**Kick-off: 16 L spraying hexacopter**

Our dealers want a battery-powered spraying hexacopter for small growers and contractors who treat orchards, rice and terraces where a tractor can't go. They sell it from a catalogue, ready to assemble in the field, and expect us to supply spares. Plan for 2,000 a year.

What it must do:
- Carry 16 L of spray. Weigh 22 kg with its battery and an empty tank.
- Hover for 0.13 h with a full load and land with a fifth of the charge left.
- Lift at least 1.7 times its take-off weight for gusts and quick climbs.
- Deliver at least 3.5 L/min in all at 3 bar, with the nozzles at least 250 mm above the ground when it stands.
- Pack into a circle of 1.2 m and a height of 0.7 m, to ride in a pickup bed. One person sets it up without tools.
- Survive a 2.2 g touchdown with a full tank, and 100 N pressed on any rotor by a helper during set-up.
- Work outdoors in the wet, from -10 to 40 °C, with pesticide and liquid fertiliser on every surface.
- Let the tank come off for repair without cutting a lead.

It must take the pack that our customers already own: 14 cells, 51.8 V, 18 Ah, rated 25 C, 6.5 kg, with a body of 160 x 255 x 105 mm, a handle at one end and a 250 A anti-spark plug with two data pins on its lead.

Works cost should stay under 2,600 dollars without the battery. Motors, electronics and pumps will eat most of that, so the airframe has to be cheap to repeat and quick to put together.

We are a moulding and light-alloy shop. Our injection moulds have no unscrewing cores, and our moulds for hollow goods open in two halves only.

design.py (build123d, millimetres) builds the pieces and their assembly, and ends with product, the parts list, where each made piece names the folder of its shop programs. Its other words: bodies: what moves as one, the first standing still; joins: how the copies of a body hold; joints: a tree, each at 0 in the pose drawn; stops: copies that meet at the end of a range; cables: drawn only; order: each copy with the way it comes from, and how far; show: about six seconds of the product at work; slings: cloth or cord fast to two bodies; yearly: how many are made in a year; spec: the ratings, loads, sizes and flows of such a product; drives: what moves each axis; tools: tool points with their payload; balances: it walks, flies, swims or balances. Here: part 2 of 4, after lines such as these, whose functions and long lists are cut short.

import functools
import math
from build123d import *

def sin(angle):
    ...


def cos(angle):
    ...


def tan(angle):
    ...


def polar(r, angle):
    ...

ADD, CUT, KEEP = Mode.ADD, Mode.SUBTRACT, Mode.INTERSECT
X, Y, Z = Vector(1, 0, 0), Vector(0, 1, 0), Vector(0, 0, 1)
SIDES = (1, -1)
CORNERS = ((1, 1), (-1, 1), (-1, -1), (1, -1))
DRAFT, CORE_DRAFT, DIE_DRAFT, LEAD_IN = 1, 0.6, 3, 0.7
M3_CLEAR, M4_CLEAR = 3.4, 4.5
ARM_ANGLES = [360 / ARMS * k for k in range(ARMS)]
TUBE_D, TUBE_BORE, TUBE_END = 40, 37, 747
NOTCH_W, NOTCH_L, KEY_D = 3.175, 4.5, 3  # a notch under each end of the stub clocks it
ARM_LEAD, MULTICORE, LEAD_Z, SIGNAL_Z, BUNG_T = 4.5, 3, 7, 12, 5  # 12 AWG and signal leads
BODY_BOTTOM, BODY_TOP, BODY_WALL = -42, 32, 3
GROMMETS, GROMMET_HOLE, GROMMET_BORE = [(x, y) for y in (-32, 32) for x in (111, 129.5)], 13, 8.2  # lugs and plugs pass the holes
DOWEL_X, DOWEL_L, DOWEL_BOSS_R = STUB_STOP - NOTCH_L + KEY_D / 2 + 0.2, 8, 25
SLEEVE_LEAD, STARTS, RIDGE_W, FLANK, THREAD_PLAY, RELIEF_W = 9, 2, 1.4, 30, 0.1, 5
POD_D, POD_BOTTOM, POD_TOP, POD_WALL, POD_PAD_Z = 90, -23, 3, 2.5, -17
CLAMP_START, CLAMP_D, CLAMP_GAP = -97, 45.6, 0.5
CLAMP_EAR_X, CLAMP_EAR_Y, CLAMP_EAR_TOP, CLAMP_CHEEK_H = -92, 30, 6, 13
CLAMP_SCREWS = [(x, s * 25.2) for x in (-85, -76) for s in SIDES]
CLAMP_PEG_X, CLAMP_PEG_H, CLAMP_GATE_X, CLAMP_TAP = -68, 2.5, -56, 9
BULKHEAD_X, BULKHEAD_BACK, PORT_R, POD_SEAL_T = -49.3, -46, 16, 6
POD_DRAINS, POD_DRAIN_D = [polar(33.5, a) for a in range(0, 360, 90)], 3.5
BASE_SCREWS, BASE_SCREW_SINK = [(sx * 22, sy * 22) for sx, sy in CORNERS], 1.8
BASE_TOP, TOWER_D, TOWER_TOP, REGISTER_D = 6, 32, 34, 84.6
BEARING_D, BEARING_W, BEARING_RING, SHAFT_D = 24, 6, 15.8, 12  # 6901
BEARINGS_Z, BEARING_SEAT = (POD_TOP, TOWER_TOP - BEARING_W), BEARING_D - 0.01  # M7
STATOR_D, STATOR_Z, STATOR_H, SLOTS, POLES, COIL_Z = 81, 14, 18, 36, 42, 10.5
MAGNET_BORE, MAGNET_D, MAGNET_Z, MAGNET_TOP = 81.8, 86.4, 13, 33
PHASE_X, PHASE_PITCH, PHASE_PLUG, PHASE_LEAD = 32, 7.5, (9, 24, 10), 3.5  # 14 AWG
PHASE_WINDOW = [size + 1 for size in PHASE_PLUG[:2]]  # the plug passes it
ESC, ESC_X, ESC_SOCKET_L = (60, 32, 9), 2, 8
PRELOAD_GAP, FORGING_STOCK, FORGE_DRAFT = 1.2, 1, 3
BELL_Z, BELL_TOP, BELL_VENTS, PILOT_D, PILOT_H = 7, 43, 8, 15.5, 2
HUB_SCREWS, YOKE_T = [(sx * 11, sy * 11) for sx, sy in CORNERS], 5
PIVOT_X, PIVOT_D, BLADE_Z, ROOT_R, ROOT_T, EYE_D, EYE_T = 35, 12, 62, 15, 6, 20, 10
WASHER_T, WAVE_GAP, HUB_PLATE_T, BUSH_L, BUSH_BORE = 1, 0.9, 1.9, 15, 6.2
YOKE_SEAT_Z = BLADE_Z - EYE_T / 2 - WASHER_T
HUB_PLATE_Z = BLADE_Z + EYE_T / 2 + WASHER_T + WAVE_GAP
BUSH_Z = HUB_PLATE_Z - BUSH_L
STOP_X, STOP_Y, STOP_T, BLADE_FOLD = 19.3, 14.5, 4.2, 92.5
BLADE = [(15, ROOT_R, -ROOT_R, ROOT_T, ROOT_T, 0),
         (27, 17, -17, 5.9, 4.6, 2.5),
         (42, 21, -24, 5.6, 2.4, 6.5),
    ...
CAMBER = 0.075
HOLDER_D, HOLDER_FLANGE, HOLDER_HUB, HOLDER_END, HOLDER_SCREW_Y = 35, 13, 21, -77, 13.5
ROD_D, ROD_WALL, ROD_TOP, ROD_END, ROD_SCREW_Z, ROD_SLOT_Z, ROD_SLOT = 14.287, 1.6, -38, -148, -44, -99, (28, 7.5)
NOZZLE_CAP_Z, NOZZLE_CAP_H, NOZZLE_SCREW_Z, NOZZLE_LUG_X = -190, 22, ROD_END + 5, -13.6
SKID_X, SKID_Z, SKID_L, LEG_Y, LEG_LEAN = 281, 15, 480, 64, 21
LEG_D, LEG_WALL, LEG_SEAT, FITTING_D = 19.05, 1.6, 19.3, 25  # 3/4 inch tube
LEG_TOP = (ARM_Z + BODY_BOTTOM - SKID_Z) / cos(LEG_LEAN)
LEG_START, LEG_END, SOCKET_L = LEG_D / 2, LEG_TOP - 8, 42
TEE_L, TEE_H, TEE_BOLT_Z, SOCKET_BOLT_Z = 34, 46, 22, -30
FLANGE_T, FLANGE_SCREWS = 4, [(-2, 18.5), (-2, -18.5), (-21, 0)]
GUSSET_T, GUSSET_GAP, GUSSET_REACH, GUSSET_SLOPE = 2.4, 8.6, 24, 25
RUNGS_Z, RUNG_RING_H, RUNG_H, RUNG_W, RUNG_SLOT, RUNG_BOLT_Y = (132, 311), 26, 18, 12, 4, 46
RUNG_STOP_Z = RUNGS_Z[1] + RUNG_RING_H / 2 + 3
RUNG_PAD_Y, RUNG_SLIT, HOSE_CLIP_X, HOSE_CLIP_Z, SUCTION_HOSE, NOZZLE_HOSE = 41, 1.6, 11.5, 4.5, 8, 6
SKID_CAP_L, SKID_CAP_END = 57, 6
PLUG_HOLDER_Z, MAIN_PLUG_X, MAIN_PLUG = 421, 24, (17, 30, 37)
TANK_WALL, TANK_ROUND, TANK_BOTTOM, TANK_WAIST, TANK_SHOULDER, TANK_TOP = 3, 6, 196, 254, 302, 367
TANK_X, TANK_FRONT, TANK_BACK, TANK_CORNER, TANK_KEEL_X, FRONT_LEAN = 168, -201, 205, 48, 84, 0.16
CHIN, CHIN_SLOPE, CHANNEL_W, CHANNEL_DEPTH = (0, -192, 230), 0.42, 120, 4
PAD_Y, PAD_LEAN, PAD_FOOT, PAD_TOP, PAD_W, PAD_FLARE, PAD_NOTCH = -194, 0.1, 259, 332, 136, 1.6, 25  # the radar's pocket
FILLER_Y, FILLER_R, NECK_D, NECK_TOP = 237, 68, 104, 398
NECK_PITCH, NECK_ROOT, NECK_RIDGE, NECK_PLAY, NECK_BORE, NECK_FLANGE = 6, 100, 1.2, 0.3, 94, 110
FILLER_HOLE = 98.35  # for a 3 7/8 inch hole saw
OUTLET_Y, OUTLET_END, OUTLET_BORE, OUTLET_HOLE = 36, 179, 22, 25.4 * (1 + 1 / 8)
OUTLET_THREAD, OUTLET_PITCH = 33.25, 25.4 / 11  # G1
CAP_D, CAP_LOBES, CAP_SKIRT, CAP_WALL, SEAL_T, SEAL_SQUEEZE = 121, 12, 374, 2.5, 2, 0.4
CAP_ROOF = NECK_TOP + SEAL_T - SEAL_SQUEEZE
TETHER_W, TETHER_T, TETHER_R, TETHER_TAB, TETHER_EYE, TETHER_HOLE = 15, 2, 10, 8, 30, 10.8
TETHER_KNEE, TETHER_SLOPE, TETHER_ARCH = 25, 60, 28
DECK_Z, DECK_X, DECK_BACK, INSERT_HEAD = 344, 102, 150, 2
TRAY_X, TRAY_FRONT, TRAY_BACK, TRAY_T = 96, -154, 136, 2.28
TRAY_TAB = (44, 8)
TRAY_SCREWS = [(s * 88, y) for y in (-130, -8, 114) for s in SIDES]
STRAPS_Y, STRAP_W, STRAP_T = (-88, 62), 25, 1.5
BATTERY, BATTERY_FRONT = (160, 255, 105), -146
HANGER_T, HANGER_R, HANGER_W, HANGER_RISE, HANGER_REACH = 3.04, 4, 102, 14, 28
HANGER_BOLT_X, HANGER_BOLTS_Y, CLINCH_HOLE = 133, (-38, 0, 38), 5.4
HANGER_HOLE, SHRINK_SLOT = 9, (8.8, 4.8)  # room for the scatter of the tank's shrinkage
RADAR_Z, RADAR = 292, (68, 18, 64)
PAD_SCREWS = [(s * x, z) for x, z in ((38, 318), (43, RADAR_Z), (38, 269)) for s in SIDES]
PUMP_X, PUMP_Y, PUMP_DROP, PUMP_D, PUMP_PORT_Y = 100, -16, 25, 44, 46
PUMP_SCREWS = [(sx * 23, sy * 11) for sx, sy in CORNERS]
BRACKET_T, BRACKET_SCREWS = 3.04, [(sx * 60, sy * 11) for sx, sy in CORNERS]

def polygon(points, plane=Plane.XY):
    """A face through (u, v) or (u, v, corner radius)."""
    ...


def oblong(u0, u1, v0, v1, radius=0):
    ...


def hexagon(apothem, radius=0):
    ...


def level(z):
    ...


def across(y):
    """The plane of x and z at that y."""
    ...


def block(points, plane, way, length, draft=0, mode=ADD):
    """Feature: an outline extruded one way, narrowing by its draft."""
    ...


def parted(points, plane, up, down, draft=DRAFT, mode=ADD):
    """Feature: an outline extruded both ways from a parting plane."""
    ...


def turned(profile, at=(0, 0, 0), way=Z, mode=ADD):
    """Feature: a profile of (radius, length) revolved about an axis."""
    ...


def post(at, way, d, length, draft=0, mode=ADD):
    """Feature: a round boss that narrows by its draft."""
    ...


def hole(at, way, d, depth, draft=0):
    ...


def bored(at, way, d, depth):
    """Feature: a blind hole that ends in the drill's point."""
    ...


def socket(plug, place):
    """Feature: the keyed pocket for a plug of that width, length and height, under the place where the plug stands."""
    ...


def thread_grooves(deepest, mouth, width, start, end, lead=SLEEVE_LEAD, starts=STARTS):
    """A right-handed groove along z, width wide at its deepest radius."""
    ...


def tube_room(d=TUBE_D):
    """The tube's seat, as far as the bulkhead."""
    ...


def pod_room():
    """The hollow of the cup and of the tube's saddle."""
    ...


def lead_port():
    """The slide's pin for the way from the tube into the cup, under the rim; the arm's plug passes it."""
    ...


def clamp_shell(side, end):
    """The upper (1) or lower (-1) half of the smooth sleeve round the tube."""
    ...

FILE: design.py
@functools.cache
def make_motor_mount(finished=True):
    """A bulkhead closes the tube's end above the rim, and the rim runs all round under the motor. Four holes drain the cup."""
    r, split, nest, rim = POD_D / 2, -CLAMP_GAP, ESC_X - ESC[0] / 2 - 0.2, ESC[1] / 2 + 0.2
    ear, shell, into_cup = CLAMP_EAR_Y, CLAMP_D / 2, -30
    with BuildPart() as bulkhead:
        post((BULKHEAD_X, 0, 0), X, CLAMP_D, 15)
        block([(BULKHEAD_X, split), (-30, split), (-30, POD_TOP), (BULKHEAD_BACK, POD_TOP), (BULKHEAD_BACK - 0.5, shell + 1), (BULKHEAD_X, shell + 1)],
              across(-30), Y, 60, mode=KEEP)
        add(tube_room(CLAMP_D + 2), mode=CUT)
    with BuildPart() as mount:
        block([(CLAMP_EAR_X, -ear, 3), (into_cup, -ear), (into_cup, ear), (CLAMP_EAR_X, ear, 3)], level(split), -Z, CLAMP_CHEEK_H, 2)
        for s in SIDES:  # the cheeks run from the screws into the cup, and are cored from below
            block(oblong(CLAMP_SCREWS[-1][0] + 4.5, into_cup + 5, s * 12, s * (ear - 2.7), 1.5), level(split - CLAMP_CHEEK_H), Z,
                  CLAMP_CHEEK_H - 3, 2, CUT)
            block(oblong(CLAMP_EAR_X + 2.7, into_cup + 5, s * 12, s * (ear - 2.7), 1.5), level(split - CLAMP_CHEEK_H), Z,
                  CLAMP_CHEEK_H - CLAMP_TAP, 2, CUT)
        add(clamp_shell(-1, into_cup))
        post((CLAMP_GATE_X, 0, POD_BOTTOM), Z, 8, POD_WALL, -10)  # a flat for the gate
        turned([(0, POD_BOTTOM), (r - 5.3, POD_BOTTOM, 1), (r - 5, -15), (r - 0.4, -15, 1), (r, split), (r - 0.1, POD_TOP), (0, POD_TOP)])
        add(bulkhead.part)
        add([pod_room(), lead_port()], mode=CUT)
        block(oblong(nest - 2.2, 26, -rim - 2.2, rim + 2.2, 3), level(POD_BOTTOM + 1), Z, POD_PAD_Z - POD_BOTTOM + 0.5, DIE_DRAFT)
        block(oblong(nest - 0.1, 30, -rim - 0.1, rim + 0.1, 3), level(POD_PAD_Z + 2), -Z, 2, DIE_DRAFT, CUT)  # the controller's nest
        for x, y in BASE_SCREWS:
            post((x, y, POD_BOTTOM + 1), Z, 10, POD_TOP - POD_BOTTOM - 1, 2)
            hole((x, y, POD_BOTTOM), Z, 8.2, BASE_SCREW_SINK, DIE_DRAFT)
        for x, y in POD_DRAINS:
            hole((x, y, POD_BOTTOM + POD_WALL), -Z, POD_DRAIN_D, POD_WALL, DIE_DRAFT)
        if finished:
            for x, y in CLAMP_SCREWS:
                hole((x, y, split), -Z, 3, CLAMP_TAP)
            for x, y in BASE_SCREWS:
                hole((x, y, POD_BOTTOM), Z, M4_CLEAR, POD_TOP - POD_BOTTOM)
            for s in SIDES:
                hole((0, s * HOLDER_SCREW_Y, POD_BOTTOM), Z, 3, POD_PAD_Z - POD_BOTTOM)
    return mount.part


CLAMP_END = BULKHEAD_X - 0.2


@functools.cache
def make_clamp_cap(finished=True):
    """Four M3 screws at 0.5 N m draw it across the gap with 1650 N a side. The shell then bears 110 MPa at the ears, two thirds of its yield,
    and friction alone holds the pod against 25 N m."""
    with BuildPart() as cap:
        add(clamp_shell(1, CLAMP_END))
        block(oblong(CLAMP_EAR_X, CLAMP_END - 0.5, -CLAMP_EAR_Y, CLAMP_EAR_Y, 3), level(CLAMP_GAP), Z, CLAMP_EAR_TOP - CLAMP_GAP, DIE_DRAFT)
        add(tube_room(), mode=CUT)
        if finished:
            for x, y in CLAMP_SCREWS:
                hole((x, y, 0), Z, M3_CLEAR, CLAMP_EAR_TOP)
    return cap.part


POD_SEAL_R = PORT_R - 2  # its edge keeps the leads off the port's
POD_SEAL_PORT = [(-POD_SEAL_R, -POD_SEAL_R, 11), (POD_SEAL_R, -POD_SEAL_R, 11), (POD_SEAL_R, -1, 1.5), (-POD_SEAL_R, -1, 1.5)]


def make_pod_seal():
    """Stuck on the bulkhead. The peg holds the tube's end a third of the way into it."""
    with BuildPart() as seal:
        post((0, 0, 0), Z, TUBE_D, POD_SEAL_T)
        block(POD_SEAL_PORT, Plane.XY, Z, POD_SEAL_T, mode=CUT)
    return seal.part


PHASE_Y = [k * PHASE_PITCH for k in (-1, 0, 1)]
PHASE_BUNG = oblong(*[s * (size + 1.2) / 2 for size in PHASE_WINDOW for s in (-1, 1)], 1.5)
PHASE_BUNG_HOLES = [((0, y), PHASE_LEAD - 0.5) for y in PHASE_Y]


def make_phase_bung():
    """It shuts the stator base's window round the motor's leads. The fitter slits it like the stub's"""
    with BuildPart() as bung:
        block(PHASE_BUNG, Plane.XY, Z, BUNG_T)
        for at, d in PHASE_BUNG_HOLES:
            hole(at, Z, d, BUNG_T)
    return bung.part


def make_stator_base(finished=True):
    r, tower, seat = POD_D / 2, TOWER_D / 2 - 0.03, BEARING_SEAT / 2
    low, high = BEARINGS_Z[0] + BEARING_W, BEARINGS_Z[1]
    w, length = (size / 2 + 0.15 for size in PHASE_WINDOW)
    with BuildPart() as base:
        turned([(0, POD_TOP), (REGISTER_D / 2 - 2.2, POD_TOP), (REGISTER_D / 2 - 2.1, POD_TOP - 1.5), (REGISTER_D / 2 - 0.1, POD_TOP - 1.5),
                (REGISTER_D / 2, POD_TOP), (r - 0.1, POD_TOP), (r - 0.18, BASE_TOP),
                (18.4, BASE_TOP, 1), (18, STATOR_Z), (tower + 0.9, STATOR_Z), (tower + 0.3, TOWER_TOP), (0, TOWER_TOP)])
        for x, y in BASE_SCREWS:
            post((x, y, BASE_TOP - 1), Z, 9, 4.5, DIE_DRAFT)
        turned([(0, POD_TOP), (seat - 0.3, POD_TOP), (seat - 0.6, low), (10.2, low), (10.8, high), (seat - 0.6, high), (seat - 0.3, TOWER_TOP),
                (0, TOWER_TOP)], mode=CUT)
        block(oblong(PHASE_X - w, PHASE_X + w, -length, length, 1), level(BASE_TOP), -Z, BASE_TOP - POD_TOP, DIE_DRAFT, CUT)
        if finished:
            turned([(tower, STATOR_Z), (20, STATOR_Z), (20, TOWER_TOP), (tower - 0.5, TOWER_TOP), (tower, TOWER_TOP - 0.5)], mode=CUT)
            turned([(0, POD_TOP), (seat + 0.3, POD_TOP), (seat, POD_TOP + 0.3), (seat, low), (0, low)], mode=CUT)
            turned([(0, TOWER_TOP), (seat + 0.3, TOWER_TOP), (seat, TOWER_TOP - 0.3), (seat, high), (0, high)], mode=CUT)
            for x, y in BASE_SCREWS:
                hole((x, y, POD_TOP), Z, 4, 7)
    return base.part


BELL_BORE, BELL_SHAFT_HOLE, BELL_HUB_Z = MAGNET_D + 0.1, SHAFT_D - 0.03, TOWER_TOP + PRELOAD_GAP


BELL_WEB, BELL_HUB_R, BELL_STEPS = BELL_TOP - 3, 7.8, [(POD_D / 2, 36), (POD_D / 2 - 0.6, 39.5), (POD_D / 2 - 1.2, BELL_TOP)]
BELL_VENT = [(25, -5.5, 2.5), (37, -10, 2.5), (37, 10, 2.5), (25, 5.5, 2.5)]


def make_motor_bell(finished=True):
    """A forged cup. All but the underside of its web is turned, so that it runs true; the vents are milled."""
    stock, lean = FORGING_STOCK, tan(FORGE_DRAFT)
    r, rim, top, mouth = POD_D / 2 + stock, BELL_Z - stock, BELL_TOP + stock, BELL_BORE / 2 - stock
    with BuildPart() as bell:
        turned([(r + (top - rim) * lean, rim), (r, top, 2), (0, top), (0, BELL_HUB_Z - stock), (BELL_HUB_R - 0.3, BELL_HUB_Z - stock, 1.5),
                (BELL_HUB_R, 37, 1), (19, 37, 2), (23, BELL_WEB, 3), (mouth - (BELL_WEB - rim) * lean, BELL_WEB, 3), (mouth, rim)])
        if finished:
            lows = [BELL_Z] + [z for _, z in BELL_STEPS]
            steps = [(radius, z) for (radius, high), low in zip(BELL_STEPS, lows) for z in (low, high)]
            turned([(0, BELL_Z), *steps[:-1], (steps[-1][0], BELL_TOP - 1), (steps[-1][0] - 1, BELL_TOP), (0, BELL_TOP)], mode=KEEP)
            hole((0, 0, BELL_Z), Z, BELL_BORE, MAGNET_TOP - BELL_Z)
            hole((0, 0, BELL_HUB_Z), -Z, TOWER_D, 2 * stock)
            hole((0, 0, BELL_TOP), -Z, BELL_SHAFT_HOLE, BELL_TOP - BELL_HUB_Z)
            with PolarLocations(0, BELL_VENTS, 180 / BELL_VENTS):
                block(BELL_VENT, level(BELL_TOP), -Z, BELL_TOP - BELL_WEB + 1, mode=CUT)
            for x, y in HUB_SCREWS:
                hole((x, y, BELL_TOP), -Z, 4, 6)
    return bell.part


# The washer seats on shaft and lower ring alike. A wave spring under the bell preloads both bearings and takes up the stack's tolerance.
SHAFT_END, SHAFT_TAP = BEARINGS_Z[0], 12
JOURNAL_D, JOURNAL_TOP = SHAFT_D - 0.02, TOWER_TOP + 0.5  # a slip fit in both bearings, so that the spring can move the upper ring


def make_motor_shaft():
    """Its head takes the bell's thrust and centres the hub; the washer at its end hands the thrust to the lower bearing."""
    r, seat, top, head = JOURNAL_D / 2, SHAFT_D / 2, BELL_TOP + PILOT_H, PILOT_D / 2 - 0.03
    with BuildPart() as shaft:
        turned([(0, SHAFT_END), (r - 0.5, SHAFT_END), (r, SHAFT_END + 0.5), (r, JOURNAL_TOP), (seat, BELL_HUB_Z), (seat, BELL_TOP), (head, BELL_TOP),
                (head, top - 0.4), (head - 0.4, top), (0, top)])
        hole((0, 0, SHAFT_END), Z, 5, SHAFT_TAP)
        hole((0, 0, SHAFT_END), Z, 4.2, SHAFT_TAP + 2.5)
    return shaft.part


YOKE_SEAT, YOKE_TOP, YOKE_FLOOR = (z - BELL_TOP for z in (YOKE_SEAT_Z, HUB_PLATE_Z, BUSH_Z))
YOKE_SPOTFACE = 25.4 * 5 / 16  # a stock cutter


@functools.cache
def make_hub_yoke(finished=True):
    """A forging, from the bell's top. Each pivot's bush is let into its boss; the two walls stop the folding blades and carry the plate."""
    stock, draft = FORGING_STOCK, FORGE_DRAFT
    web, seat, top = YOKE_T + stock / 2, YOKE_SEAT + stock, YOKE_TOP + stock
    quarter = [(PIVOT_X + 11, 11, 10), (24, 11.5, 3), (23, 18, 3)]
    outline = [(sx * p[0], sy * p[1], *p[2:]) for sx, sy in CORNERS for p in quarter[::sx * sy]]
    with BuildPart() as yoke:
        block(outline, level(-stock), Z, web + stock, draft)
        post((0, 0, web), Z, 11, top - web, draft)
        for s in SIDES:
            block([(s * STOP_X, -9.5), (s * (PIVOT_X + 9.5), -9.5, 9.4), (s * (PIVOT_X + 9.5), 9.5, 9.4), (s * STOP_X, 9.5)], level(web), Z, seat - web, draft)
            block(oblong(s * (STOP_X - STOP_T), s * (STOP_X + 2), -STOP_Y - 1, STOP_Y + 1, 2.8), level(web), Z, top - web, draft)
        if finished:
            block(oblong(-50, 50, -20, 20), Plane.XY, Z, YOKE_TOP, mode=KEEP)
            hole((0, 0, 0), Z, PILOT_D, PILOT_H + 0.3)
            hole((0, 0, YOKE_TOP), -Z, 4, 10)
            hole((0, 0, YOKE_TOP), -Z, 3.3, 12.5)
            for s in SIDES:
                block(oblong(s * STOP_X, s * 50, -20, 20), level(YOKE_SEAT), Z, top, mode=CUT)
                hole((s * PIVOT_X, 0, YOKE_FLOOR), Z, PIVOT_D, top)
                hole((s * PIVOT_X, 0, 0), Z, 6, top)
            for x, y in HUB_SCREWS:
                hole((x, y, 0), Z, M4_CLEAR, YOKE_T)
                hole((x, y, YOKE_T), Z, YOKE_SPOTFACE, stock)
    return yoke.part


HUB_PLATE_OUTLINE = [(sx * x, sy * y, r) for sx, sy in CORNERS for x, y, r in [(PIVOT_X + 10, 10, 9), (24, 10, 6), (15, 6, 6)][::sx * sy]]
# The pivot screws clamp the plate on the bushes, so that each blade pulls in double shear.
HUB_PLATE_HOLES = [(0, M4_CLEAR), *[(s * PIVOT_X, BUSH_BORE) for s in SIDES]]


def make_hub_plate():
    with BuildPart() as plate:
        block(HUB_PLATE_OUTLINE, Plane.XY, Z, HUB_PLATE_T)
        for x, d in HUB_PLATE_HOLES:
            hole((x, 0, 0), Z, d, HUB_PLATE_T)
    return plate.part


CHORD_STATIONS = (0, 0.06, 0.16, 0.3, 0.5, 0.75, 1)


def camber_line(x, lead, trail, thick, edge, pitch):
    """The middle of a section, from leading to trailing edge; it flattens toward the root."""
    arch = CAMBER * (lead - trail) * min(1, (thick - edge) / thick / 0.6)
    return [Vector(x, y, y * tan(pitch) + arch * (4 * t * (1 - t) - 0.7)) for t in CHORD_STATIONS for y in [lead + (trail - lead) * t]]


def aerofoil(x, lead, trail, thick, edge, pitch):
    """A cambered section with a narrow land at each edge."""
    def skin(side):
        middle = camber_line(x, lead, trail, thick, edge, pitch)
        return [p + Z * side * (edge / 2 + 1.3 * (thick - edge) * math.sqrt(t) * (1 - t)) for t, p in zip(CHORD_STATIONS, middle)]
    upper, lower = skin(1), skin(-1)[::-1]
    return Face(Wire([Edge.make_spline(upper, parameters=[0, 0.1, 0.2, 0.33, 0.52, 0.76, 1]), Edge.make_line(upper[-1], lower[0]),
                      Edge.make_spline(lower, parameters=[0, 0.24, 0.48, 0.67, 0.8, 0.9, 1]), Edge.make_line(lower[-1], upper[0])]))


@functools.cache
def make_blade_ccw():
    """The eye turns on a steel bush and bears about 45 MPa at full speed."""
    with BuildPart() as blade:
        loft([aerofoil(*row) for row in BLADE])
        with BuildSketch():
            Circle(ROOT_R)
            add(polygon(oblong(0, BLADE[0][0], -ROOT_R, ROOT_R)))
        extrude(amount=ROOT_T / 2, both=True)
        for s in SIDES:
            post((0, 0, s * ROOT_T / 2), s * Z, EYE_D, (EYE_T - ROOT_T) / 2, 10)
        hole((0, 0, -EYE_T / 2), Z, PIVOT_D + 0.2, EYE_T)
    return blade.part


def make_blade_cw():
    with BuildPart() as blade:
        add(make_blade_ccw())
        mirror(about=Plane.XZ, mode=Mode.REPLACE)
    return blade.part


# ---------------------------------------------------------------- nozzle rod

ROD_SEAT, ROD_SCREW_PAD, ROD_SCREW_DEPTH = 14.5, HOLDER_HUB / 2 + 0.3, 18.6

def make_nozzle_holder(finished=True):
    """Heights count from the arm's axis."""
    r, hub, low = HOLDER_D / 2, HOLDER_HUB / 2, POD_BOTTOM - HOLDER_FLANGE
    with BuildPart() as holder:
        turned([(0, POD_BOTTOM), (r, POD_BOTTOM), (r - 0.3, low, 1), (hub, low), (hub - 0.5, HOLDER_END), (0, HOLDER_END)])
        block(oblong(0, ROD_SCREW_PAD + 0.05, -3.5, 3.5), level(low), -Z, low - ROD_SCREW_Z + 5, CORE_DRAFT)
        with BuildPart(mode=CUT):
            post((0, 0, POD_BOTTOM), -Z, HOLDER_D - 4.6, HOLDER_FLANGE - 2.5, DRAFT)
            for s in SIDES:
                hole((0, s * HOLDER_SCREW_Y, low), Z, 8, HOLDER_FLANGE + 1, DRAFT)
        hole((0, 0, HOLDER_END), Z, ROD_SEAT - 0.2, ROD_TOP - HOLDER_END, CORE_DRAFT)
        hole((0, 0, ROD_TOP), Z, 11, 6, DRAFT)
        for s in SIDES:
            hole((0, s * HOLDER_SCREW_Y, POD_BOTTOM), -Z, M3_CLEAR + 0.2, HOLDER_FLANGE, CORE_DRAFT)
        if finished:
            bored((0, 0, HOLDER_END), Z, ROD_SEAT, ROD_TOP - HOLDER_END)
            bored((ROD_SCREW_PAD + 1, 0, ROD_SCREW_Z), -X, M3_CLEAR, ROD_SCREW_DEPTH + 1)
    return holder.part


def make_nozzle_rod():
    """The hose enters by the slot and runs down inside; above it, the screw is threaded through both walls."""
    with BuildPart() as rod:
        with BuildSketch(level(ROD_END)):
            Circle(ROD_D / 2)
            Circle(ROD_D / 2 - ROD_WALL, mode=CUT)
        extrude(amount=ROD_TOP - ROD_END)
        with BuildSketch(Plane.YZ):
            with Locations((0, ROD_SLOT_Z)):
                SlotOverall(*ROD_SLOT, rotation=90)
        extrude(amount=-ROD_D, mode=CUT)
        hole((-ROD_D, 0, ROD_SCREW_Z), X, 3, 2 * ROD_D)
        hole((0, 0, NOZZLE_SCREW_Z), -X, M3_CLEAR, ROD_D)
    return rod.part


# ---------------------------------------------------------------- landing gear

LEG_HOLES = [(TEE_BOLT_Z, X), (RUNGS_Z[1], X), (LEG_TOP + SOCKET_BOLT_Z, Y)]


def make_leg():
    with BuildPart() as leg:
        with BuildSketch(level(LEG_START)):
            Circle(LEG_D / 2)
            Circle(LEG_D / 2 - LEG_WALL, mode=CUT)
        extrude(amount=LEG_END - LEG_START)
        for z, way in LEG_HOLES:
            hole(Z * z - way * LEG_D, way, M3_CLEAR, 2 * LEG_D)
        hole(Z * RUNG_STOP_Z, X, 3, LEG_D)  # the screw that the upper rung is set against
    return leg.part


def make_skid():
    with BuildPart() as skid:
        with BuildSketch(Plane.XZ):
            Circle(LEG_D / 2)
            Circle(LEG_D / 2 - LEG_WALL, mode=CUT)
        extrude(amount=SKID_L / 2 - SKID_CAP_END, both=True)
        for s in SIDES:
            hole((-LEG_D, s * LEG_Y, 0), X, M3_CLEAR, 2 * LEG_D)
    return skid.part


def make_skid_cap():
    """Along z from its closed end."""
    bore = LEG_D / 2 - 0.2
    with BuildPart() as cap:
        turned([(0, 0), (SKID_Z - 1.2, 0, 4), (SKID_Z - 0.4, 9), (SKID_Z - 1.4, 9.6), (SKID_Z - 1.4, 11), (SKID_Z, 11.6), (SKID_Z, 23),
                (SKID_Z - 1.4, 23.6), (SKID_Z - 1.4, 25), (SKID_Z - 0.6, 25.6),
                (11.5, SKID_CAP_L), (bore + 0.6, SKID_CAP_L), (bore, SKID_CAP_L - 1.5), (bore, SKID_CAP_END), (0, SKID_CAP_END)])
    return cap.part


BOLT_PAD = FITTING_D / 2 + 0.3


def leg_seat(at, way, depth, draft, mode=CUT):
    """Feature: a cored seat with a lead-in, which leaves stock for reaming."""
    r = LEG_SEAT / 2 - 0.05
    turned([(0, 0), (r + LEAD_IN, 0), (r, LEAD_IN), (r - depth * tan(draft), depth), (0, depth)], at, way, mode)


def tee_core(way):
    """A slide's pin."""
    with BuildPart() as core:
        length = TEE_H if way == Z else TEE_L / 2
        leg_seat(way * length, -way, length, CORE_DRAFT, ADD)
    return core.part


def make_skid_tee(finished=True):
    r = FITTING_D / 2
    with BuildPart() as tee:
        turned([(0, -TEE_L / 2), (r, -TEE_L / 2), (r, TEE_L / 2), (0, TEE_L / 2)], way=Y)
        post((0, 0, 0), Z, FITTING_D - 0.4, TEE_H)
        for s in SIDES:
            for z in (0, TEE_BOLT_Z):
                post((s * (r - 2), 0, z), s * X, 9, BOLT_PAD - r + 2, 10)
        parted([(-TEE_L / 2 + 0.5, r - 1), (TEE_L / 2 - 0.5, r - 1), (r - 1, r + 12), (1 - r, r + 12)], Plane.YZ, 1.5, 1.5)  # gussets
        for way in (Y, -Y, Z):
            add(tee_core(way), mode=CUT)
        if finished:
            hole((0, -TEE_L, 0), Y, LEG_SEAT, 2 * TEE_L)
            hole((0, 0, 0), Z, LEG_SEAT, TEE_H)
            for z in (0, TEE_BOLT_Z):
                hole((-FITTING_D, 0, z), X, M3_CLEAR, 2 * FITTING_D)
    return tee.part


def rung_blank(parting):
    """A slotted bar, with a collar at each end and a pad for a bolt beside it."""
    ends = [(Z, RUNG_RING_H / 2 - parting), (-Z, RUNG_RING_H / 2 + parting)]
    with BuildPart() as rung:
        parted(oblong(-RUNG_W / 2, RUNG_W / 2, -LEG_Y, LEG_Y), level(parting), RUNG_H / 2 - parting, RUNG_H / 2 + parting, CORE_DRAFT)
        for s in SIDES:
            for way, length in ends:
                post((0, s * LEG_Y, parting), way, FITTING_D + 0.3, length, DRAFT)
        for s in SIDES:
            for way, length in ends:
                leg_seat(Vector(0, s * LEG_Y, 0) + way * RUNG_RING_H / 2, -way, length, DRAFT)
                block(oblong(-RUNG_SLOT / 2, RUNG_SLOT / 2, s * 1.5, s * RUNG_PAD_Y), level(way.Z * RUNG_RING_H / 2), -way, length, CORE_DRAFT, CUT)
    return rung.part


def rung_holes():
    with BuildPart() as holes:
        for s in SIDES:
            post((0, s * LEG_Y, -RUNG_RING_H), Z, LEG_SEAT, 2 * RUNG_RING_H)
            post((-RUNG_W, s * RUNG_BOLT_Y, 0), X, M4_CLEAR, 2 * RUNG_W)
    return holes.part


def make_rung(finished=True):
    """The lower one, a brace. A bolt draws each slit collar onto its leg; the pads meet before the cheeks are overstrained."""
    with BuildPart() as rung:
        add(rung_blank(0))
        for s in SIDES:
            for up in SIDES:
                block(oblong(-RUNG_SLIT / 2, RUNG_SLIT / 2, s * (RUNG_PAD_Y - 2), s * LEG_Y), level(up * RUNG_RING_H / 2), -up * Z, RUNG_RING_H / 2,
                      CORE_DRAFT, CUT)
        if finished:
            add(rung_holes(), mode=CUT)
    return rung.part


def make_tank_rung(finished=True):
    """The upper one carries the tank: its collars are closed and bolted through the legs, and a rib braces each bolt's pad.
    Two clips hold the hoses."""
    r, high = NOZZLE_HOSE / 2, RUNG_H / 2 - HOSE_CLIP_Z
    with BuildPart() as rung:
        add(rung_blank(HOSE_CLIP_Z))
        for s in SIDES:
            for up in SIDES:
                block(oblong(-RUNG_SLOT / 2, RUNG_SLOT / 2, s * (RUNG_PAD_Y + 3), s * (LEG_Y - FITTING_D / 2 - 1)), level(up * RUNG_H / 2), -up * Z,
                      RUNG_H / 2 - up * HOSE_CLIP_Z, CORE_DRAFT, CUT)
            with Locations((0, s * RUNG_BOLT_Y, HOSE_CLIP_Z)):
                block(oblong(RUNG_W / 2 - 1, HOSE_CLIP_X + r + 1, -r - 1.5, r + 1.5), Plane.XY, Z, high, DRAFT)
                hole((HOSE_CLIP_X, 0, high), -Z, NOZZLE_HOSE + 0.2, high, DRAFT)
                block(oblong(HOSE_CLIP_X, HOSE_CLIP_X + 2 * r, 0.5 - r, r - 0.5), level(high), -Z, high, DRAFT, CUT)
        if finished:
            add(rung_holes(), mode=CUT)
            for s in SIDES:
                hole((-FITTING_D, s * LEG_Y, 0), X, M3_CLEAR, 2 * FITTING_D)
    return rung.part


FLANGE_PLANE = Plane.XY.rotated((0, LEG_LEAN, 0))


def socket_gussets():
    """They brace the flange's tongue against the tube, one on each side of its screw."""
    toe = FLANGE_PLANE.from_local_coords((-GUSSET_REACH, 0, -FLANGE_T))
    with BuildPart() as gussets:
        for s in SIDES:
            block(oblong(toe.X - 1, -LEG_SEAT / 2, s * GUSSET_GAP / 2, s * (GUSSET_GAP / 2 + GUSSET_T)), level(toe.Z + 1), -Z, SOCKET_L, CORE_DRAFT)
        split(bisect_by=Plane(toe, z_dir=(cos(GUSSET_SLOPE), 0, sin(GUSSET_SLOPE))), keep=Keep.TOP)
    return gussets.part


def make_leg_socket(finished=True):
    """Its z runs up the leg; the flange lies against the body's floor."""
    r, up = FITTING_D / 2, FLANGE_PLANE.z_dir
    flange = [(13, -14, 3), (13, 14, 3), (2, 24.5, 4), (-7, 24.5, 4), (-27, 5, 4), (-27, -5, 4), (-7, -24.5, 4), (2, -24.5, 4)]
    with BuildPart() as socket:
        block(flange, level(15), -Z, 30, DRAFT)
        split(bisect_by=FLANGE_PLANE.offset(-FLANGE_T), keep=Keep.TOP)
        turned([(0, 10), (r + 0.3, 10), (r - 0.4, -SOCKET_L), (0, -SOCKET_L)])
        block(oblong(-3.6, 3.6, -BOLT_PAD - 0.32, BOLT_PAD + 0.32), level(4), -Z, 9 - SOCKET_BOLT_Z, CORE_DRAFT)
        add(socket_gussets())
        split(bisect_by=FLANGE_PLANE, keep=Keep.BOTTOM)
        leg_seat((0, 0, -SOCKET_L), Z, SOCKET_L + LEG_END - LEG_TOP, CORE_DRAFT)
        hole((0, 0, 8), -Z, 18, 8 + LEG_TOP - LEG_END - 2.5, DRAFT)
        hole((0, 0, LEG_END - LEG_TOP), Z, 15, 3, DRAFT)
        if finished:
            bored((0, 0, -SOCKET_L), Z, LEG_SEAT, SOCKET_L + LEG_END - LEG_TOP)
            hole((0, -FITTING_D, SOCKET_BOLT_Z), Y, M3_CLEAR, 2 * FITTING_D)
            for u, v in FLANGE_SCREWS:
                hole(FLANGE_PLANE.from_local_coords((u, v, 0)), -up, M4_CLEAR, FLANGE_T)
    return socket.part


HOLDER_EAR_X, HOLDER_EAR_W = -17.5, 10


def plug_holder_window():
    w, _, h = MAIN_PLUG
    with BuildPart() as window:
        block(oblong(MAIN_PLUG_X - w / 2 - 0.45, MAIN_PLUG_X + w / 2 + 0.45, -h / 2 - 0.45, h / 2 + 0.45, 2), across(-14), Y, 28, CORE_DRAFT)
    return window.part


def make_plug_holder(finished=True):
    """A slit collar on the leg, with a sleeve for the main connector."""
    w, _, h = MAIN_PLUG
    with BuildPart() as holder:
        parted(oblong(MAIN_PLUG_X - w / 2 - 3.2, MAIN_PLUG_X + w / 2 + 3.2, -13, 13, 1.5), Plane.XY, h / 2 + 3, h / 2 + 3)
        parted(oblong(HOLDER_EAR_X - 5.5, 0, -HOLDER_EAR_W / 2, HOLDER_EAR_W / 2), Plane.XY, 7, 7, CORE_DRAFT)
        parted(oblong(0, MAIN_PLUG_X - w / 2 - 2, -4, 4), Plane.XY, 12, 12)
        for up in SIDES:
            post((0, 0, 0), up * Z, FITTING_D - 0.6, RUNG_RING_H / 2, DRAFT)
        for up in SIDES:
            leg_seat((0, 0, up * RUNG_RING_H / 2), -up * Z, RUNG_RING_H / 2, DRAFT)
            block(oblong(HOLDER_EAR_X - 7, 0, -1.2, 1.2), level(up * RUNG_RING_H / 2), -up * Z, RUNG_RING_H / 2, CORE_DRAFT, CUT)
        add(plug_holder_window(), mode=CUT)
        if finished:
            hole((0, 0, -RUNG_RING_H), Z, LEG_SEAT, 2 * RUNG_RING_H)
            hole((HOLDER_EAR_X, -HOLDER_EAR_W, 0), Y, M4_CLEAR, 2 * HOLDER_EAR_W)
            hole((MAIN_PLUG_X, 0, 0), -Z, M3_CLEAR, h)
    return holder.part


# ---------------------------------------------------------------- tank

def on_leg(out, up):
    """x and z of a point of the +x leg frame."""
    return SKID_X + out * cos(LEG_LEAN) - up * sin(LEG_LEAN), SKID_Z + out * sin(LEG_LEAN) + up * cos(LEG_LEAN)


HANGER_BEND = on_leg(-RUNG_W / 2 - HANGER_T - HANGER_R, RUNGS_Z[1] + HANGER_RISE)
HANGER_Z = HANGER_BEND[1] + HANGER_R
LEDGE_Z = HANGER_Z - INSERT_HEAD
FILLER_FOOT, FILLER_SLOPE, FILLER_FLARE, FILLER_BLEND = 198, 0.7, 3, 6
BELLY_SLOPE = (TANK_WAIST - 2 - TANK_BOTTOM) / (TANK_X - TANK_KEEL_X)  # its rounded edge is widest at the waist


def facets(faces, set_back, mirrored=True):
    """A convex solid from its faces, each a point and an outward normal."""
    solid = Solid.make_box(1000, 1000, 600, Plane((-500, -500, 0)))
    for (x, y, z), (u, v, w) in faces:
        for s in SIDES if mirrored and u else (1,):
            normal = Vector(s * u, v, w).normalized()
            solid = solid.split(Plane(Vector(s * x, y, z) - normal * set_back, z_dir=normal), keep=Keep.BOTTOM)
    return solid


def on_pad(x, z):
    return x, PAD_Y + PAD_LEAN * (z - TANK_WAIST), z


PAD_FACE = Vector(0, -1, PAD_LEAN).normalized()


def nose_pockets(depth):
    """The radar's pocket, with a notch above it for the lead, and the channel between the keels.
    The pocket's sides are upright and flared, so that it narrows toward its top as the nose leans back."""
    floor = (on_pad(0, PAD_FOOT), tuple(-PAD_FACE))
    pocket = [floor, ((PAD_W / 2, TANK_FRONT, TANK_WAIST), (1, PAD_FLARE, -0.02)), (on_pad(0, PAD_TOP), (0, 1.5, 1)), (on_pad(0, PAD_FOOT), (0, 0.55, -1))]
    notch = [floor, (on_pad(PAD_NOTCH / 2, PAD_TOP), (1, 0.7, -0.1)), (on_pad(0, RADAR_Z), (0, 0, -1))]
    sunk = Vector(CHIN) + Z * CHANNEL_DEPTH
    channel = [(sunk, (0, CHIN_SLOPE, 1)), (sunk + X * CHANNEL_W / 2, (1, CHIN_SLOPE, 1))]
    return [facets(faces, -depth) for faces in (pocket, notch, channel)]


@functools.cache
def tank_core():
    """The faceted shell, drawn small by its edge radius."""
    r, waist, shoulder = TANK_ROUND, TANK_WAIST, TANK_SHOULDER
    side, front, back = (TANK_X, 0, waist), (0, TANK_FRONT, waist), (0, TANK_BACK, waist)
    nose, tail = TANK_FRONT + TANK_CORNER, TANK_BACK - TANK_CORNER
    tail_faces = [(back, (0, 1, 0.06)), ((0, TANK_BACK - 5, 335), (0, 1, 0.9))]
    hull = [(side, (1, 0, 0.02)), ((TANK_X - 1, 0, shoulder), (1, 0, 0.42)), ((146, 0, 352), (0.6, 0, 1)), ((0, 0, TANK_TOP), (0, 0, 1)),
            ((TANK_KEEL_X, 0, TANK_BOTTOM), (BELLY_SLOPE, 0, -1)), ((0, 0, TANK_BOTTOM), (0, 0, -1)),
            (front, (0, -1, FRONT_LEAN)), ((0, -187, 340), (0, -0.27, 1)), (front, (0, -1, -0.38)), (CHIN, (0, -CHIN_SLOPE, -1)),
            ((TANK_X, nose, waist), (1, -0.85, 0.015)), ((TANK_X - 1, nose, shoulder), (1, -0.85, 0.5)),
            *tail_faces, (back, (0, 1, -0.3)),
            ((TANK_X, tail, waist), (1, 1, 0.015)), ((TANK_X - 1, tail, shoulder), (1, 1, 0.7))]
    deck = [((DECK_X, 0, DECK_Z), (1, 0, -0.2)), ((0, 0, DECK_Z), (0, 0, -1)), ((0, DECK_BACK, DECK_Z), (0, 1, -0.2)),
            ((DECK_X - 3, 0, DECK_Z), (1, 0, -1.2)), ((0, DECK_BACK - 3, DECK_Z), (0, 1, -1.2)), ((DECK_X - 8, DECK_BACK, DECK_Z), (1, 1, -0.3))]
    x, z = on_leg(-18, RUNGS_Z[1])
    ends = [((TANK_X, s * 86, waist), (-0.15, s, -0.05)) for s in SIDES]
    leg_way = [((x, 0, z), (-cos(LEG_LEAN), 0, -sin(LEG_LEAN))), *ends, *[((x, s * 82, z), (-1.1, s, -0.4)) for s in SIDES]]
    ledge = [((0, 0, LEDGE_Z), (0, 0, -1)), ((122, 0, LEDGE_Z), (-1, 0, -0.05)), ((125, 0, LEDGE_Z), (-1, 0, -1)), *ends,
             *[((122, s * 78, LEDGE_Z), (-1.15, s, -0.1)) for s in SIDES], *[((140, s * 81, LEDGE_Z), (-0.15, s, -1.05)) for s in SIDES]]
    tower, root = FILLER_R + 3 - r, DECK_BACK + r + 8
    flank = lambda y: tower / cos(FILLER_FLARE) + (FILLER_Y - y) * tan(FILLER_FLARE)
    root_x, fill = FILLER_R + 6, FILLER_BLEND
    gusset = [((root_x + fill + r, 0, 0), (1, 0, 0)), ((0, root, 0), (0, -1, 0)), ((0, 0, TANK_TOP), (0, 0, 1)), ((0, 0, waist - 10), (0, 0, -1))]
    gusset += [((root_x + fill, y, z), (math.hypot(1, lean), 1, lean)) for (_, y, z), (_, _, lean) in tail_faces]
    gusset += [((0, y + fill + r, z), way) for (_, y, z), way in tail_faces]
    with BuildPart() as filler:
        block([(-flank(root), root), (flank(root), root), *[(s * flank(FILLER_Y + tower), FILLER_Y + tower, tower - 1) for s in SIDES]],
              level(waist - 10), Z, TANK_TOP - r - waist + 10, 1.5)
        add(facets(gusset, r))
        add(facets([((0, FILLER_FOOT, waist), (0, FILLER_SLOPE, -1))], r), mode=KEEP)
    with BuildPart() as core:
        add(facets(hull, r))
        add(filler.part)
        add(facets(deck, -r), mode=CUT)
        with PolarLocations(0, 2):
            add(facets(leg_way, -r, False), mode=CUT)
            add(facets(ledge, -r, False), mode=CUT)
    return core.part


@functools.cache
def tank_skin(depth=0):
    """The shell with its edges rounded, or its inside at that depth."""
    with BuildPart() as skin:
        add(tank_core())
        offset(amount=TANK_ROUND - depth, kind=Kind.ARC)
        add(nose_pockets(depth), mode=CUT)
    return skin.part


TETHER_INSERT = (0, FILLER_Y + FILLER_R + 0.25, TANK_TOP - 16)
INSERTS = {4: (7, 8, 10), 6: (10, 13, 13)}  # by thread: across flats, length under the head, head's diameter
INSERT_GROOVE, INSERT_ROUND = 2.5, 2  # sharp corners would start cracks in the wall


@functools.cache
def insert_outside(size):
    """From under its head. The wall melts into its grooves, which hold it in, and round its flats, which keep it from turning."""
    flats, length, head = INSERTS[size]
    with BuildPart() as insert:
        block(hexagon(flats / 2, INSERT_ROUND), Plane.XY, -Z, length)
        fillet(insert.edges().group_by(Axis.Z)[0], INSERT_ROUND - 0.5)
        for k in range(int(length / INSERT_GROOVE / 2)):
            turned(oblong(flats / 2 - 0.7, flats, (2 * k + 1) * INSERT_GROOVE, (2 * k + 2) * INSERT_GROOVE), way=-Z, mode=CUT)
        post((0, 0, 0), Z, head, INSERT_HEAD)
    return insert.part


def tank_insert_places():
    """Each insert's thread size and place. The heads stand proud on deck, ledges and floor; on the sides they lie flush, so that the mould opens."""
    upright = ([(4, (x, y, DECK_Z), Z) for x, y in TRAY_SCREWS] + [(4, (x, PUMP_Y + y, TANK_BOTTOM), -Z) for x, y in BRACKET_SCREWS]
               + [(6, (s * HANGER_BOLT_X, y, LEDGE_Z), Z) for s in SIDES for y in HANGER_BOLTS_Y])
    lying = [(on_pad(x, z), PAD_FACE) for x, z in PAD_SCREWS] + [(TETHER_INSERT, Y)]
    return ([(size, Plane(at, x_dir=X, z_dir=way).location) for size, at, way in upright]
            + [(4, Plane(at, x_dir=X, z_dir=way).offset(-INSERT_HEAD).location) for at, way in lying])


def tank_inserts():
    return [place * insert_outside(size) for size, place in tank_insert_places()]


@functools.cache
def insert_boss(size, flush):
    """What the wall forms over an insert."""
    (flats, length, head), wall = INSERTS[size], TANK_WALL
    with BuildPart() as boss:
        block(hexagon(flats / 2 + wall - 0.15, INSERT_ROUND + wall), Plane.XY, -Z, length + wall)
        fillet(boss.edges().group_by(Axis.Z)[0], INSERT_ROUND + wall - 1)
        if flush:
            turned([(0, -INSERT_HEAD), (head / 2 + wall, -INSERT_HEAD), (head / 2 + wall, wall - 0.1, 2.2), (0, wall - 0.1)], way=-Z)
        else:
            turned([(0, wall - 0.2), (flats / 2 + wall + 1.6, wall - 0.2), (flats / 2 + wall - 0.6, wall + 0.6), (0, wall + 0.6)], way=-Z)
    return boss.part


def make_tank():
    """Holds 16 L. The inserts are moulded in: the wall forms a closed boss over each, so that only filler and outlet pierce it.
    At 2.2 g each M6 insert bears 90 N, which is 1.6 MPa on the flanks of its grooves."""
    with BuildPart() as room:
        add(tank_skin(TANK_WALL))
        add([place * insert_boss(size, abs(Plane(place).z_dir.Z) < 0.5) for size, place in tank_insert_places()], mode=CUT)
    with BuildPart() as tank:
        add(tank_skin())
        add(room.part, mode=CUT)
        add(tank_inserts(), mode=CUT)
        for size, place in tank_insert_places():
            hole(place.position, Plane(place).z_dir, INSERTS[size][2], INSERT_HEAD + 1)
        hole((0, FILLER_Y, TANK_TOP), -Z, FILLER_HOLE, TANK_WALL + 1)
        hole((0, OUTLET_Y, TANK_BOTTOM), Z, OUTLET_HOLE, TANK_WALL + 1)
    return tank.part


NECK_H, NECK_THREAD_Z, NECK_FLANGE_T = NECK_TOP - TANK_TOP, 8, 2.5


def neck_core(way):
    """The slide's pin that forms the bore from above (Z) or from below (-Z); the two meet at the flange."""
    length = NECK_H if way == Z else TANK_WALL
    with BuildPart() as core:
        post(way * length, -way, NECK_BORE + 2 * (length - NECK_H) * tan(CORE_DRAFT), length, CORE_DRAFT)
    return core.part


@functools.cache
def make_filler_neck():
    """From the tank's top, where it is spin-welded on."""
    crest, root, pilot = NECK_D / 2, NECK_ROOT / 2, FILLER_HOLE / 2 - 0.1
    slope, taper = (crest - root) * tan(FLANK), (NECK_H - NECK_THREAD_Z - 6) * tan(DRAFT)  # the crests taper as the cap's bore does
    with BuildPart() as threaded:
        turned([(0, NECK_THREAD_Z), (root - 0.2, NECK_THREAD_Z), (crest + taper, NECK_THREAD_Z + 2), (crest, NECK_H - 4),
                (root - 0.2, NECK_H - 2), (0, NECK_H - 2)])
        for groove in thread_grooves(root + 0.02, crest + 2 * taper, NECK_PITCH - NECK_RIDGE - 2 * slope, NECK_PITCH / 2, NECK_H, NECK_PITCH, 1):
            add(groove, mode=CUT)
    with BuildPart() as neck:
        turned([(0, -TANK_WALL), (pilot - 0.3, -TANK_WALL), (pilot, 0), (NECK_FLANGE / 2, 0), (NECK_FLANGE / 2, NECK_FLANGE_T - 0.5),
                (root, NECK_FLANGE_T + 0.5), (root, NECK_H), (0, NECK_H)])
        add(threaded.part)
        add([neck_core(Z), neck_core(-Z)], mode=CUT)
    return neck.part


CAP_TOP, CAP_RIM, VENT_HOLE = CAP_WALL, -11, 7
VENT_BORE = 3  # lets in as much air as the pumps draw liquid
CAP_STUD_TOP = CAP_TOP + 2 + TETHER_T + 0.3
CAP_BORE, CAP_LAND, CAP_THREAD, CAP_RIDGE, CAP_TURNS = NECK_D + 0.5, NECK_BORE - 3, 0.95, 2.2, 2
CAP_THREAD_Z = TANK_TOP + 2.5 * NECK_PITCH - CAP_ROOF


def cap_thread():
    """Two turns of a ridge that lies under the neck's, and is low enough to be stripped off the core. Its crest tapers with the bore."""
    crest, root = CAP_BORE / 2 - CAP_THREAD - 0.1, CAP_BORE / 2 + 1
    lift = (NECK_PITCH - NECK_RIDGE) / 2 - (NECK_D / 2 - crest) * tan(FLANK) - NECK_PLAY / 2
    foot = lift + (root - crest) * tan(FLANK)
    section = polygon([(crest, lift - CAP_RIDGE), (root, -foot + 0.2), (root, foot), (crest, lift)], Plane.XZ)
    turn = Solid.sweep(section, Edge.make_helix(NECK_PITCH, NECK_PITCH, crest), is_frenet=True)
    with BuildPart() as ridge:
        with Locations(*[(0, 0, CAP_THREAD_Z + k * NECK_PITCH) for k in range(CAP_TURNS)]):
            add(turn)
        hole((0, 0, 0), -Z, CAP_BORE - 2 * CAP_THREAD, CAP_ROOF - CAP_SKIRT, -DRAFT)
    return ridge.part


@functools.cache
def make_filler_cap():
    """Heights count from the underside of its roof."""
    r, bore, skirt, rim = CAP_D / 2, CAP_BORE / 2, CAP_SKIRT - CAP_ROOF, CAP_RIM
    lobes = [(*polar(r + 0.6 - (2.2 if k % 2 else 0), 180 / CAP_LOBES * k), 14) for k in range(2 * CAP_LOBES)]
    with BuildPart() as cap:
        block(lobes, level(rim), Z, CAP_TOP - rim, 2)
        hole((0, 0, rim), Z, CAP_BORE + 8.6, -rim, DRAFT)
        turned([(bore, 0), (bore - skirt * tan(DRAFT), skirt), (bore + 2.4, skirt), (bore + 2.7, 0)])
        add(cap_thread())
        turned([(0, 0), (51, 0), (51, CAP_TOP), (50, CAP_TOP + 1), (30, CAP_TOP + 1), (29, CAP_TOP + 2), (0, CAP_TOP + 2)])
        for k in range(4):
            block(oblong(35, 52, -3, 3, 2), level(CAP_TOP).rotated((0, 0, 45 + 90 * k)), Z, 3, 8)
        post((0, 0, CAP_TOP), Z, TETHER_HOLE - 0.4, CAP_STUD_TOP - CAP_TOP, DRAFT)  # the tether's stud
        turned([(0, 0), (CAP_LAND / 2, 0), (CAP_LAND / 2 - 0.1, 0.8), (28, 0.8), (27, 2), (0, 2)], mode=CUT)
        hole((0, 0, 0), Z, VENT_HOLE + 0.15, CAP_STUD_TOP, CORE_DRAFT)
    return cap.part


def make_seal(d, bore):
    with BuildPart() as seal:
        with BuildSketch():
            Circle(d / 2)
            Circle(bore / 2, mode=CUT)
        extrude(amount=SEAL_T)
    return seal.part


CAP_SEAL, OUTLET_SEAL = (CAP_BORE + 0.4, CAP_LAND), (OUTLET_THREAD + 0.6, OUTLET_BORE)


def make_cap_seal():
    return make_seal(*CAP_SEAL)


def make_outlet_seal():
    return make_seal(*OUTLET_SEAL)


TETHER_Z = CAP_ROOF + CAP_TOP + 2.1
TETHER_REACH, TETHER_DROP = TETHER_INSERT[1] - FILLER_Y, TETHER_Z - TETHER_INSERT[2]


def tether_outline(end):
    """Seen from above, x running along it: a round eye, and a strap as far as end."""
    r, w = TETHER_EYE / 2, TETHER_W / 2
    neck = (r - w * sin(60)) / cos(60)
    return [(end, w), (neck, w), *[(*polar(r / cos(30), a), r - 0.1) for a in (90, 150, 210, 270)], (neck, -w), (end, -w)]


def make_cap_tether():
    """From the stud in the cap's middle, in a slack arch over its rim and down to the tank: 160 mm, of which the lifted cap needs 138."""
    y, z, t, r, high = TETHER_REACH, -TETHER_DROP, TETHER_T, TETHER_R, TETHER_ARCH
    knee, crown, lap = TETHER_KNEE, TETHER_KNEE + high / tan(TETHER_SLOPE), t * tan(TETHER_SLOPE / 2)
    with BuildPart() as tether:
        block([(0, 0), (knee, 0, r + t), (crown, high, r), (y, high, r), (y, z - TETHER_TAB), (y + t, z - TETHER_TAB), (y + t, high + t, r + t),
               (crown - lap, high + t, r + t), (knee - lap, t, r), (0, t)], Plane.YZ.offset(-TETHER_W / 2), X, TETHER_W)
        block(tether_outline(TETHER_EYE / 2 + 2.5), Plane.XY.rotated((0, 0, 90)), Z, t)
        hole((0, 0, 0), Z, TETHER_HOLE, t)
        hole((0, y, z), Y, M4_CLEAR, t)
    return tether.part


HANGER_SLOPE = 90 - LEG_LEAN


def make_tank_hanger():
    """In the leg frame, from the middle of the upper rung: the web lies on the rung, the flange over the tank's ledge."""
    t, x, knee = HANGER_T, -RUNG_W / 2, HANGER_RISE + (HANGER_R + HANGER_T) * tan(HANGER_SLOPE / 2)
    inner = HANGER_RISE + HANGER_R * tan(HANGER_SLOPE / 2)
    along = lambda p, length: (p[0] - length * sin(HANGER_SLOPE), p[1] + length * cos(HANGER_SLOPE))
    up = Vector(cos(HANGER_SLOPE), 0, sin(HANGER_SLOPE))
    with BuildPart() as hanger:
        block([(x, -RUNG_H / 2), (x, knee, HANGER_R + t), along((x, knee), HANGER_REACH + knee - HANGER_RISE),
               along((x - t, inner), HANGER_REACH + inner - HANGER_RISE), (x - t, inner, HANGER_R), (x - t, -RUNG_H / 2)],
              across(-HANGER_W / 2), Y, HANGER_W)
        u, v = along((x - t, inner), HANGER_BEND[0] - HANGER_BOLT_X + inner - HANGER_RISE)
        for s in SIDES:
            hole((x, s * RUNG_BOLT_Y, 0), -X, CLINCH_HOLE, t)
        for y in HANGER_BOLTS_Y:
            hole((u, y, v), up, HANGER_HOLE, t)
    return hanger.part


def shrink_slots(places):
    """A slot at each of the tank's inserts, pointing to the middle of their pattern."""
    u, v = (sum(values) / len(places) for values in zip(*places))
    with BuildSketch() as slots:
        with Locations(*[Location((x, y), math.degrees(math.atan2(y - v, x - u))) for x, y in places]):
            SlotOverall(*SHRINK_SLOT)
    return slots.sketch


STRAP_SLOT_X = BATTERY[0] / 2 + 1


def make_battery_tray():
    with BuildPart() as tray:
        with BuildSketch():
            add(polygon([(-TRAY_X + 14, TRAY_FRONT, 4), (TRAY_X - 14, TRAY_FRONT, 4), (TRAY_X, TRAY_FRONT + 14, 4), (TRAY_X, TRAY_BACK - 14, 4),
                         (TRAY_X - 14, TRAY_BACK, 4),
                         (-TRAY_X + 14, TRAY_BACK, 4), (-TRAY_X, TRAY_BACK - 14, 4), (-TRAY_X, TRAY_FRONT + 14, 4)]))
            with Locations((0, TRAY_FRONT)):
                RectangleRounded(TRAY_TAB[0], 2 * TRAY_TAB[1], 4)
            add(shrink_slots(TRAY_SCREWS), mode=CUT)
            for s in SIDES:
                with Locations(*[(s * 36, -112 + 19 * k) for k in range(12)]):
                    SlotOverall(58, 7, rotation=s * 32, mode=CUT)
                with Locations(*[(s * x, y) for x in (STRAP_SLOT_X, STRAP_SLOT_X - 10) for y in (*STRAPS_Y, -44, 24)]):
                    SlotOverall(STRAP_W + 6, 4, rotation=90, mode=CUT)
        extrude(amount=TRAY_T)
    return tray.part


def make_pump_bracket():
    """Screwed on close beside each pump, so that it rings above their 50 Hz."""
    end = PUMP_X + PUMP_SCREWS[0][0] + 7
    with BuildPart() as bracket:
        with BuildSketch():
            RectangleRounded(2 * end, 38, 6)
            add(shrink_slots(BRACKET_SCREWS), mode=CUT)
            with Locations(*[(s * PUMP_X + x, y) for s in SIDES for x, y in PUMP_SCREWS]):
                Circle(M3_CLEAR / 2, mode=CUT)
        extrude(amount=BRACKET_T)
    return bracket.part


# ---------------------------------------------------------------- bought parts

def hex_socket(top, flats, depth):
    block([polar(flats / 2 / cos(30), a) for a in ARM_ANGLES], level(top), -Z, depth, mode=CUT)

def make_button_screw(d, length):
    head, high, key = {3: (5.7, 1.65, 2), 4: (7.6, 2.2, 2.5), 5: (9.5, 2.75, 3), 6: (10.5, 3.3, 4)}[d]
    with BuildPart() as screw:
        turned([(0, -length), (d / 2, -length), (d / 2, 0), (head / 2, 0), (head / 2, 0.2 * high), (0.4 * head, 0.65 * high), (0.62 * key, high),
                (0, high)])
        hex_socket(high, key, 0.6 * high)
    return screw.part


def make_cap_screw(d, length):
    head, key = {3: (5.5, 2.5), 4: (7, 3)}[d]
    with BuildPart() as screw:
        turned([(0, -length), (d / 2, -length), (d / 2, 0), (head / 2, 0), (head / 2, d), (0, d)])
        hex_socket(d, key, 0.55 * d)
    return screw.part


def make_tapping_screw(d, length):
    head, high = {2.9: (5.5, 2.4), 3.9: (7.4, 3.2)}[d]
    with BuildPart() as screw:
        turned([(0, -length), (0.1 * d, -length), (d / 2, 0.8 * d - length), (d / 2, 0), (head / 2, 0), (head / 2, 0.55 * high), (0.32 * head, high),
                (0, high)])
    return screw.part


def make_lock_nut(d):
    flats, body, high = {3: (5.5, 2.4, 4), 4: (7, 3.2, 5)}[d]
    with BuildPart() as nut:
        block([polar(flats / 2 / cos(30), a) for a in ARM_ANGLES], Plane.XY, Z, body)
        post((0, 0, body), Z, flats - 0.4, high - body, 14)
        hole((0, 0, 0), Z, d, high)
    return nut.part


def make_ring(d, bore, high, z=0):
    """Washers, heat-set inserts and bearing rings."""
    with BuildPart() as ring:
        turned(oblong(bore / 2, d / 2, z, z + high))
    return ring.part


PIVOT_SCREW_L, TANK_SCREW_L = 25, 16


def make_flanged_screw(length):
    with BuildPart() as screw:
        add(make_button_screw(6, length))
        turned([(3, 0), (6.8, 0), (6.8, 0.8), (3, 1.4)])
    return screw.part


def make_dowel():
    """A light spring pin as it sits in its hole; a solid one would crack the nylon."""
    r, bore = KEY_D / 2, KEY_D / 2 - 0.3
    with BuildPart() as dowel:
        turned([(bore, 0), (r - 0.15, 0), (r, 0.5), (r, DOWEL_L - 0.5), (r - 0.15, DOWEL_L), (bore, DOWEL_L)])
        block(oblong(0, KEY_D, -0.2, 0.2), Plane.XY, Z, DOWEL_L, mode=CUT)
    return dowel.part


def make_clinch_nut():
    with BuildPart() as nut:
        turned([(2, -0.9), (CLINCH_HOLE / 2, -0.9), (CLINCH_HOLE / 2, 0), (3.95, 0), (3.95, 2), (2, 2)])
    return nut.part


def make_wave_washer(d, bore, t, gap):
    """As it sits, pressed down in its gap."""
    r = d / 2
    with BuildPart() as washer:
        with BuildSketch(across(r)):
            with BuildLine():
                for z in (0, t):
                    ThreePointArc((-r, z), (0, gap - t + z), (r, z))
                for x in (-r, r):
                    Line((x, 0), (x, t))
            make_face()
        extrude(amount=2 * r)
        turned(oblong(bore / 2, r - 0.01, 0, gap + 0.1), mode=KEEP)
    return washer.part


def make_tank_insert(size):
    with BuildPart() as insert:
        add(insert_outside(size))
        hole((0, 0, INSERT_HEAD), -Z, size, INSERT_HEAD + INSERTS[size][1] - 1)
    return insert.part


def make_grommet():
    """Slit, so that it goes round leads that already have their plugs."""
    r, bore = GROMMET_HOLE / 2, GROMMET_BORE / 2
    with BuildPart() as grommet:
        turned([(bore, -1.5), (r + 1, -1.5), (r + 1, 0), (r, 0), (r, BODY_WALL), (r + 1, BODY_WALL), (r + 0.2, BODY_WALL + 1.5),
                (bore, BODY_WALL + 1.5)])
        block(oblong(-0.1, 0.1, 0, GROMMET_HOLE), level(-2), Z, BODY_WALL + 4, mode=CUT)
    return grommet.part


def make_stator():
    r, slot = STATOR_D / 2, 360 / SLOTS
    with BuildPart() as stator:
        with BuildSketch(level(STATOR_Z)):
            Circle(r)
            with PolarLocations(0, SLOTS, slot / 2):
                add(polygon([(29, -0.6), (r + 1, -0.9), (r + 1, 0.9), (29, 0.6)]), mode=CUT)
            with PolarLocations(0, 6):
                add(polygon([(19.5, -6), (25, -9), (25, 9), (19.5, 6)]), mode=CUT)
            Circle(TOWER_D / 2, mode=CUT)
        extrude(amount=STATOR_H)
        with PolarLocations(0, SLOTS):  # windings
            block([(29.3, -2.2), (39, -2.9), (39, 2.9), (29.3, 2.2)], level(COIL_Z), Z, 2 * (STATOR_Z - COIL_Z) + STATOR_H)
    return stator.part


def make_magnet_ring():
    with BuildPart() as ring:
        with BuildSketch(level(MAGNET_Z)):
            Circle(MAGNET_D / 2)
            Circle(MAGNET_BORE / 2, mode=CUT)
            with PolarLocations(MAGNET_BORE / 2, POLES):
                Rectangle(2.8, 0.9, mode=CUT)
        extrude(amount=MAGNET_TOP - MAGNET_Z)
    return ring.part


def make_case(width, length, high, radius=3, sockets=()):
    """A potted or boxed module, standing on z = 0. Sockets are pairs of a plug's size and its place."""
    with BuildPart() as case:
        block(oblong(-width / 2, width / 2, -length / 2, length / 2, radius), Plane.XY, Z, high)
        for plug, place in sockets:
            socket(plug, place)
    return case.part


def port(at, way):
    """The place of a plug that lies flat and points that way."""
    return Plane(at, x_dir=Z, z_dir=way).location


FLIGHT_CONTROLLER, PAD_T, PORT_Z = (48, 72, 15), 3, 7
GNSS, RECEIVER, RECEIVER_AT = (40, 40, 13, 16), (36, 26, 11), (-76, -32)
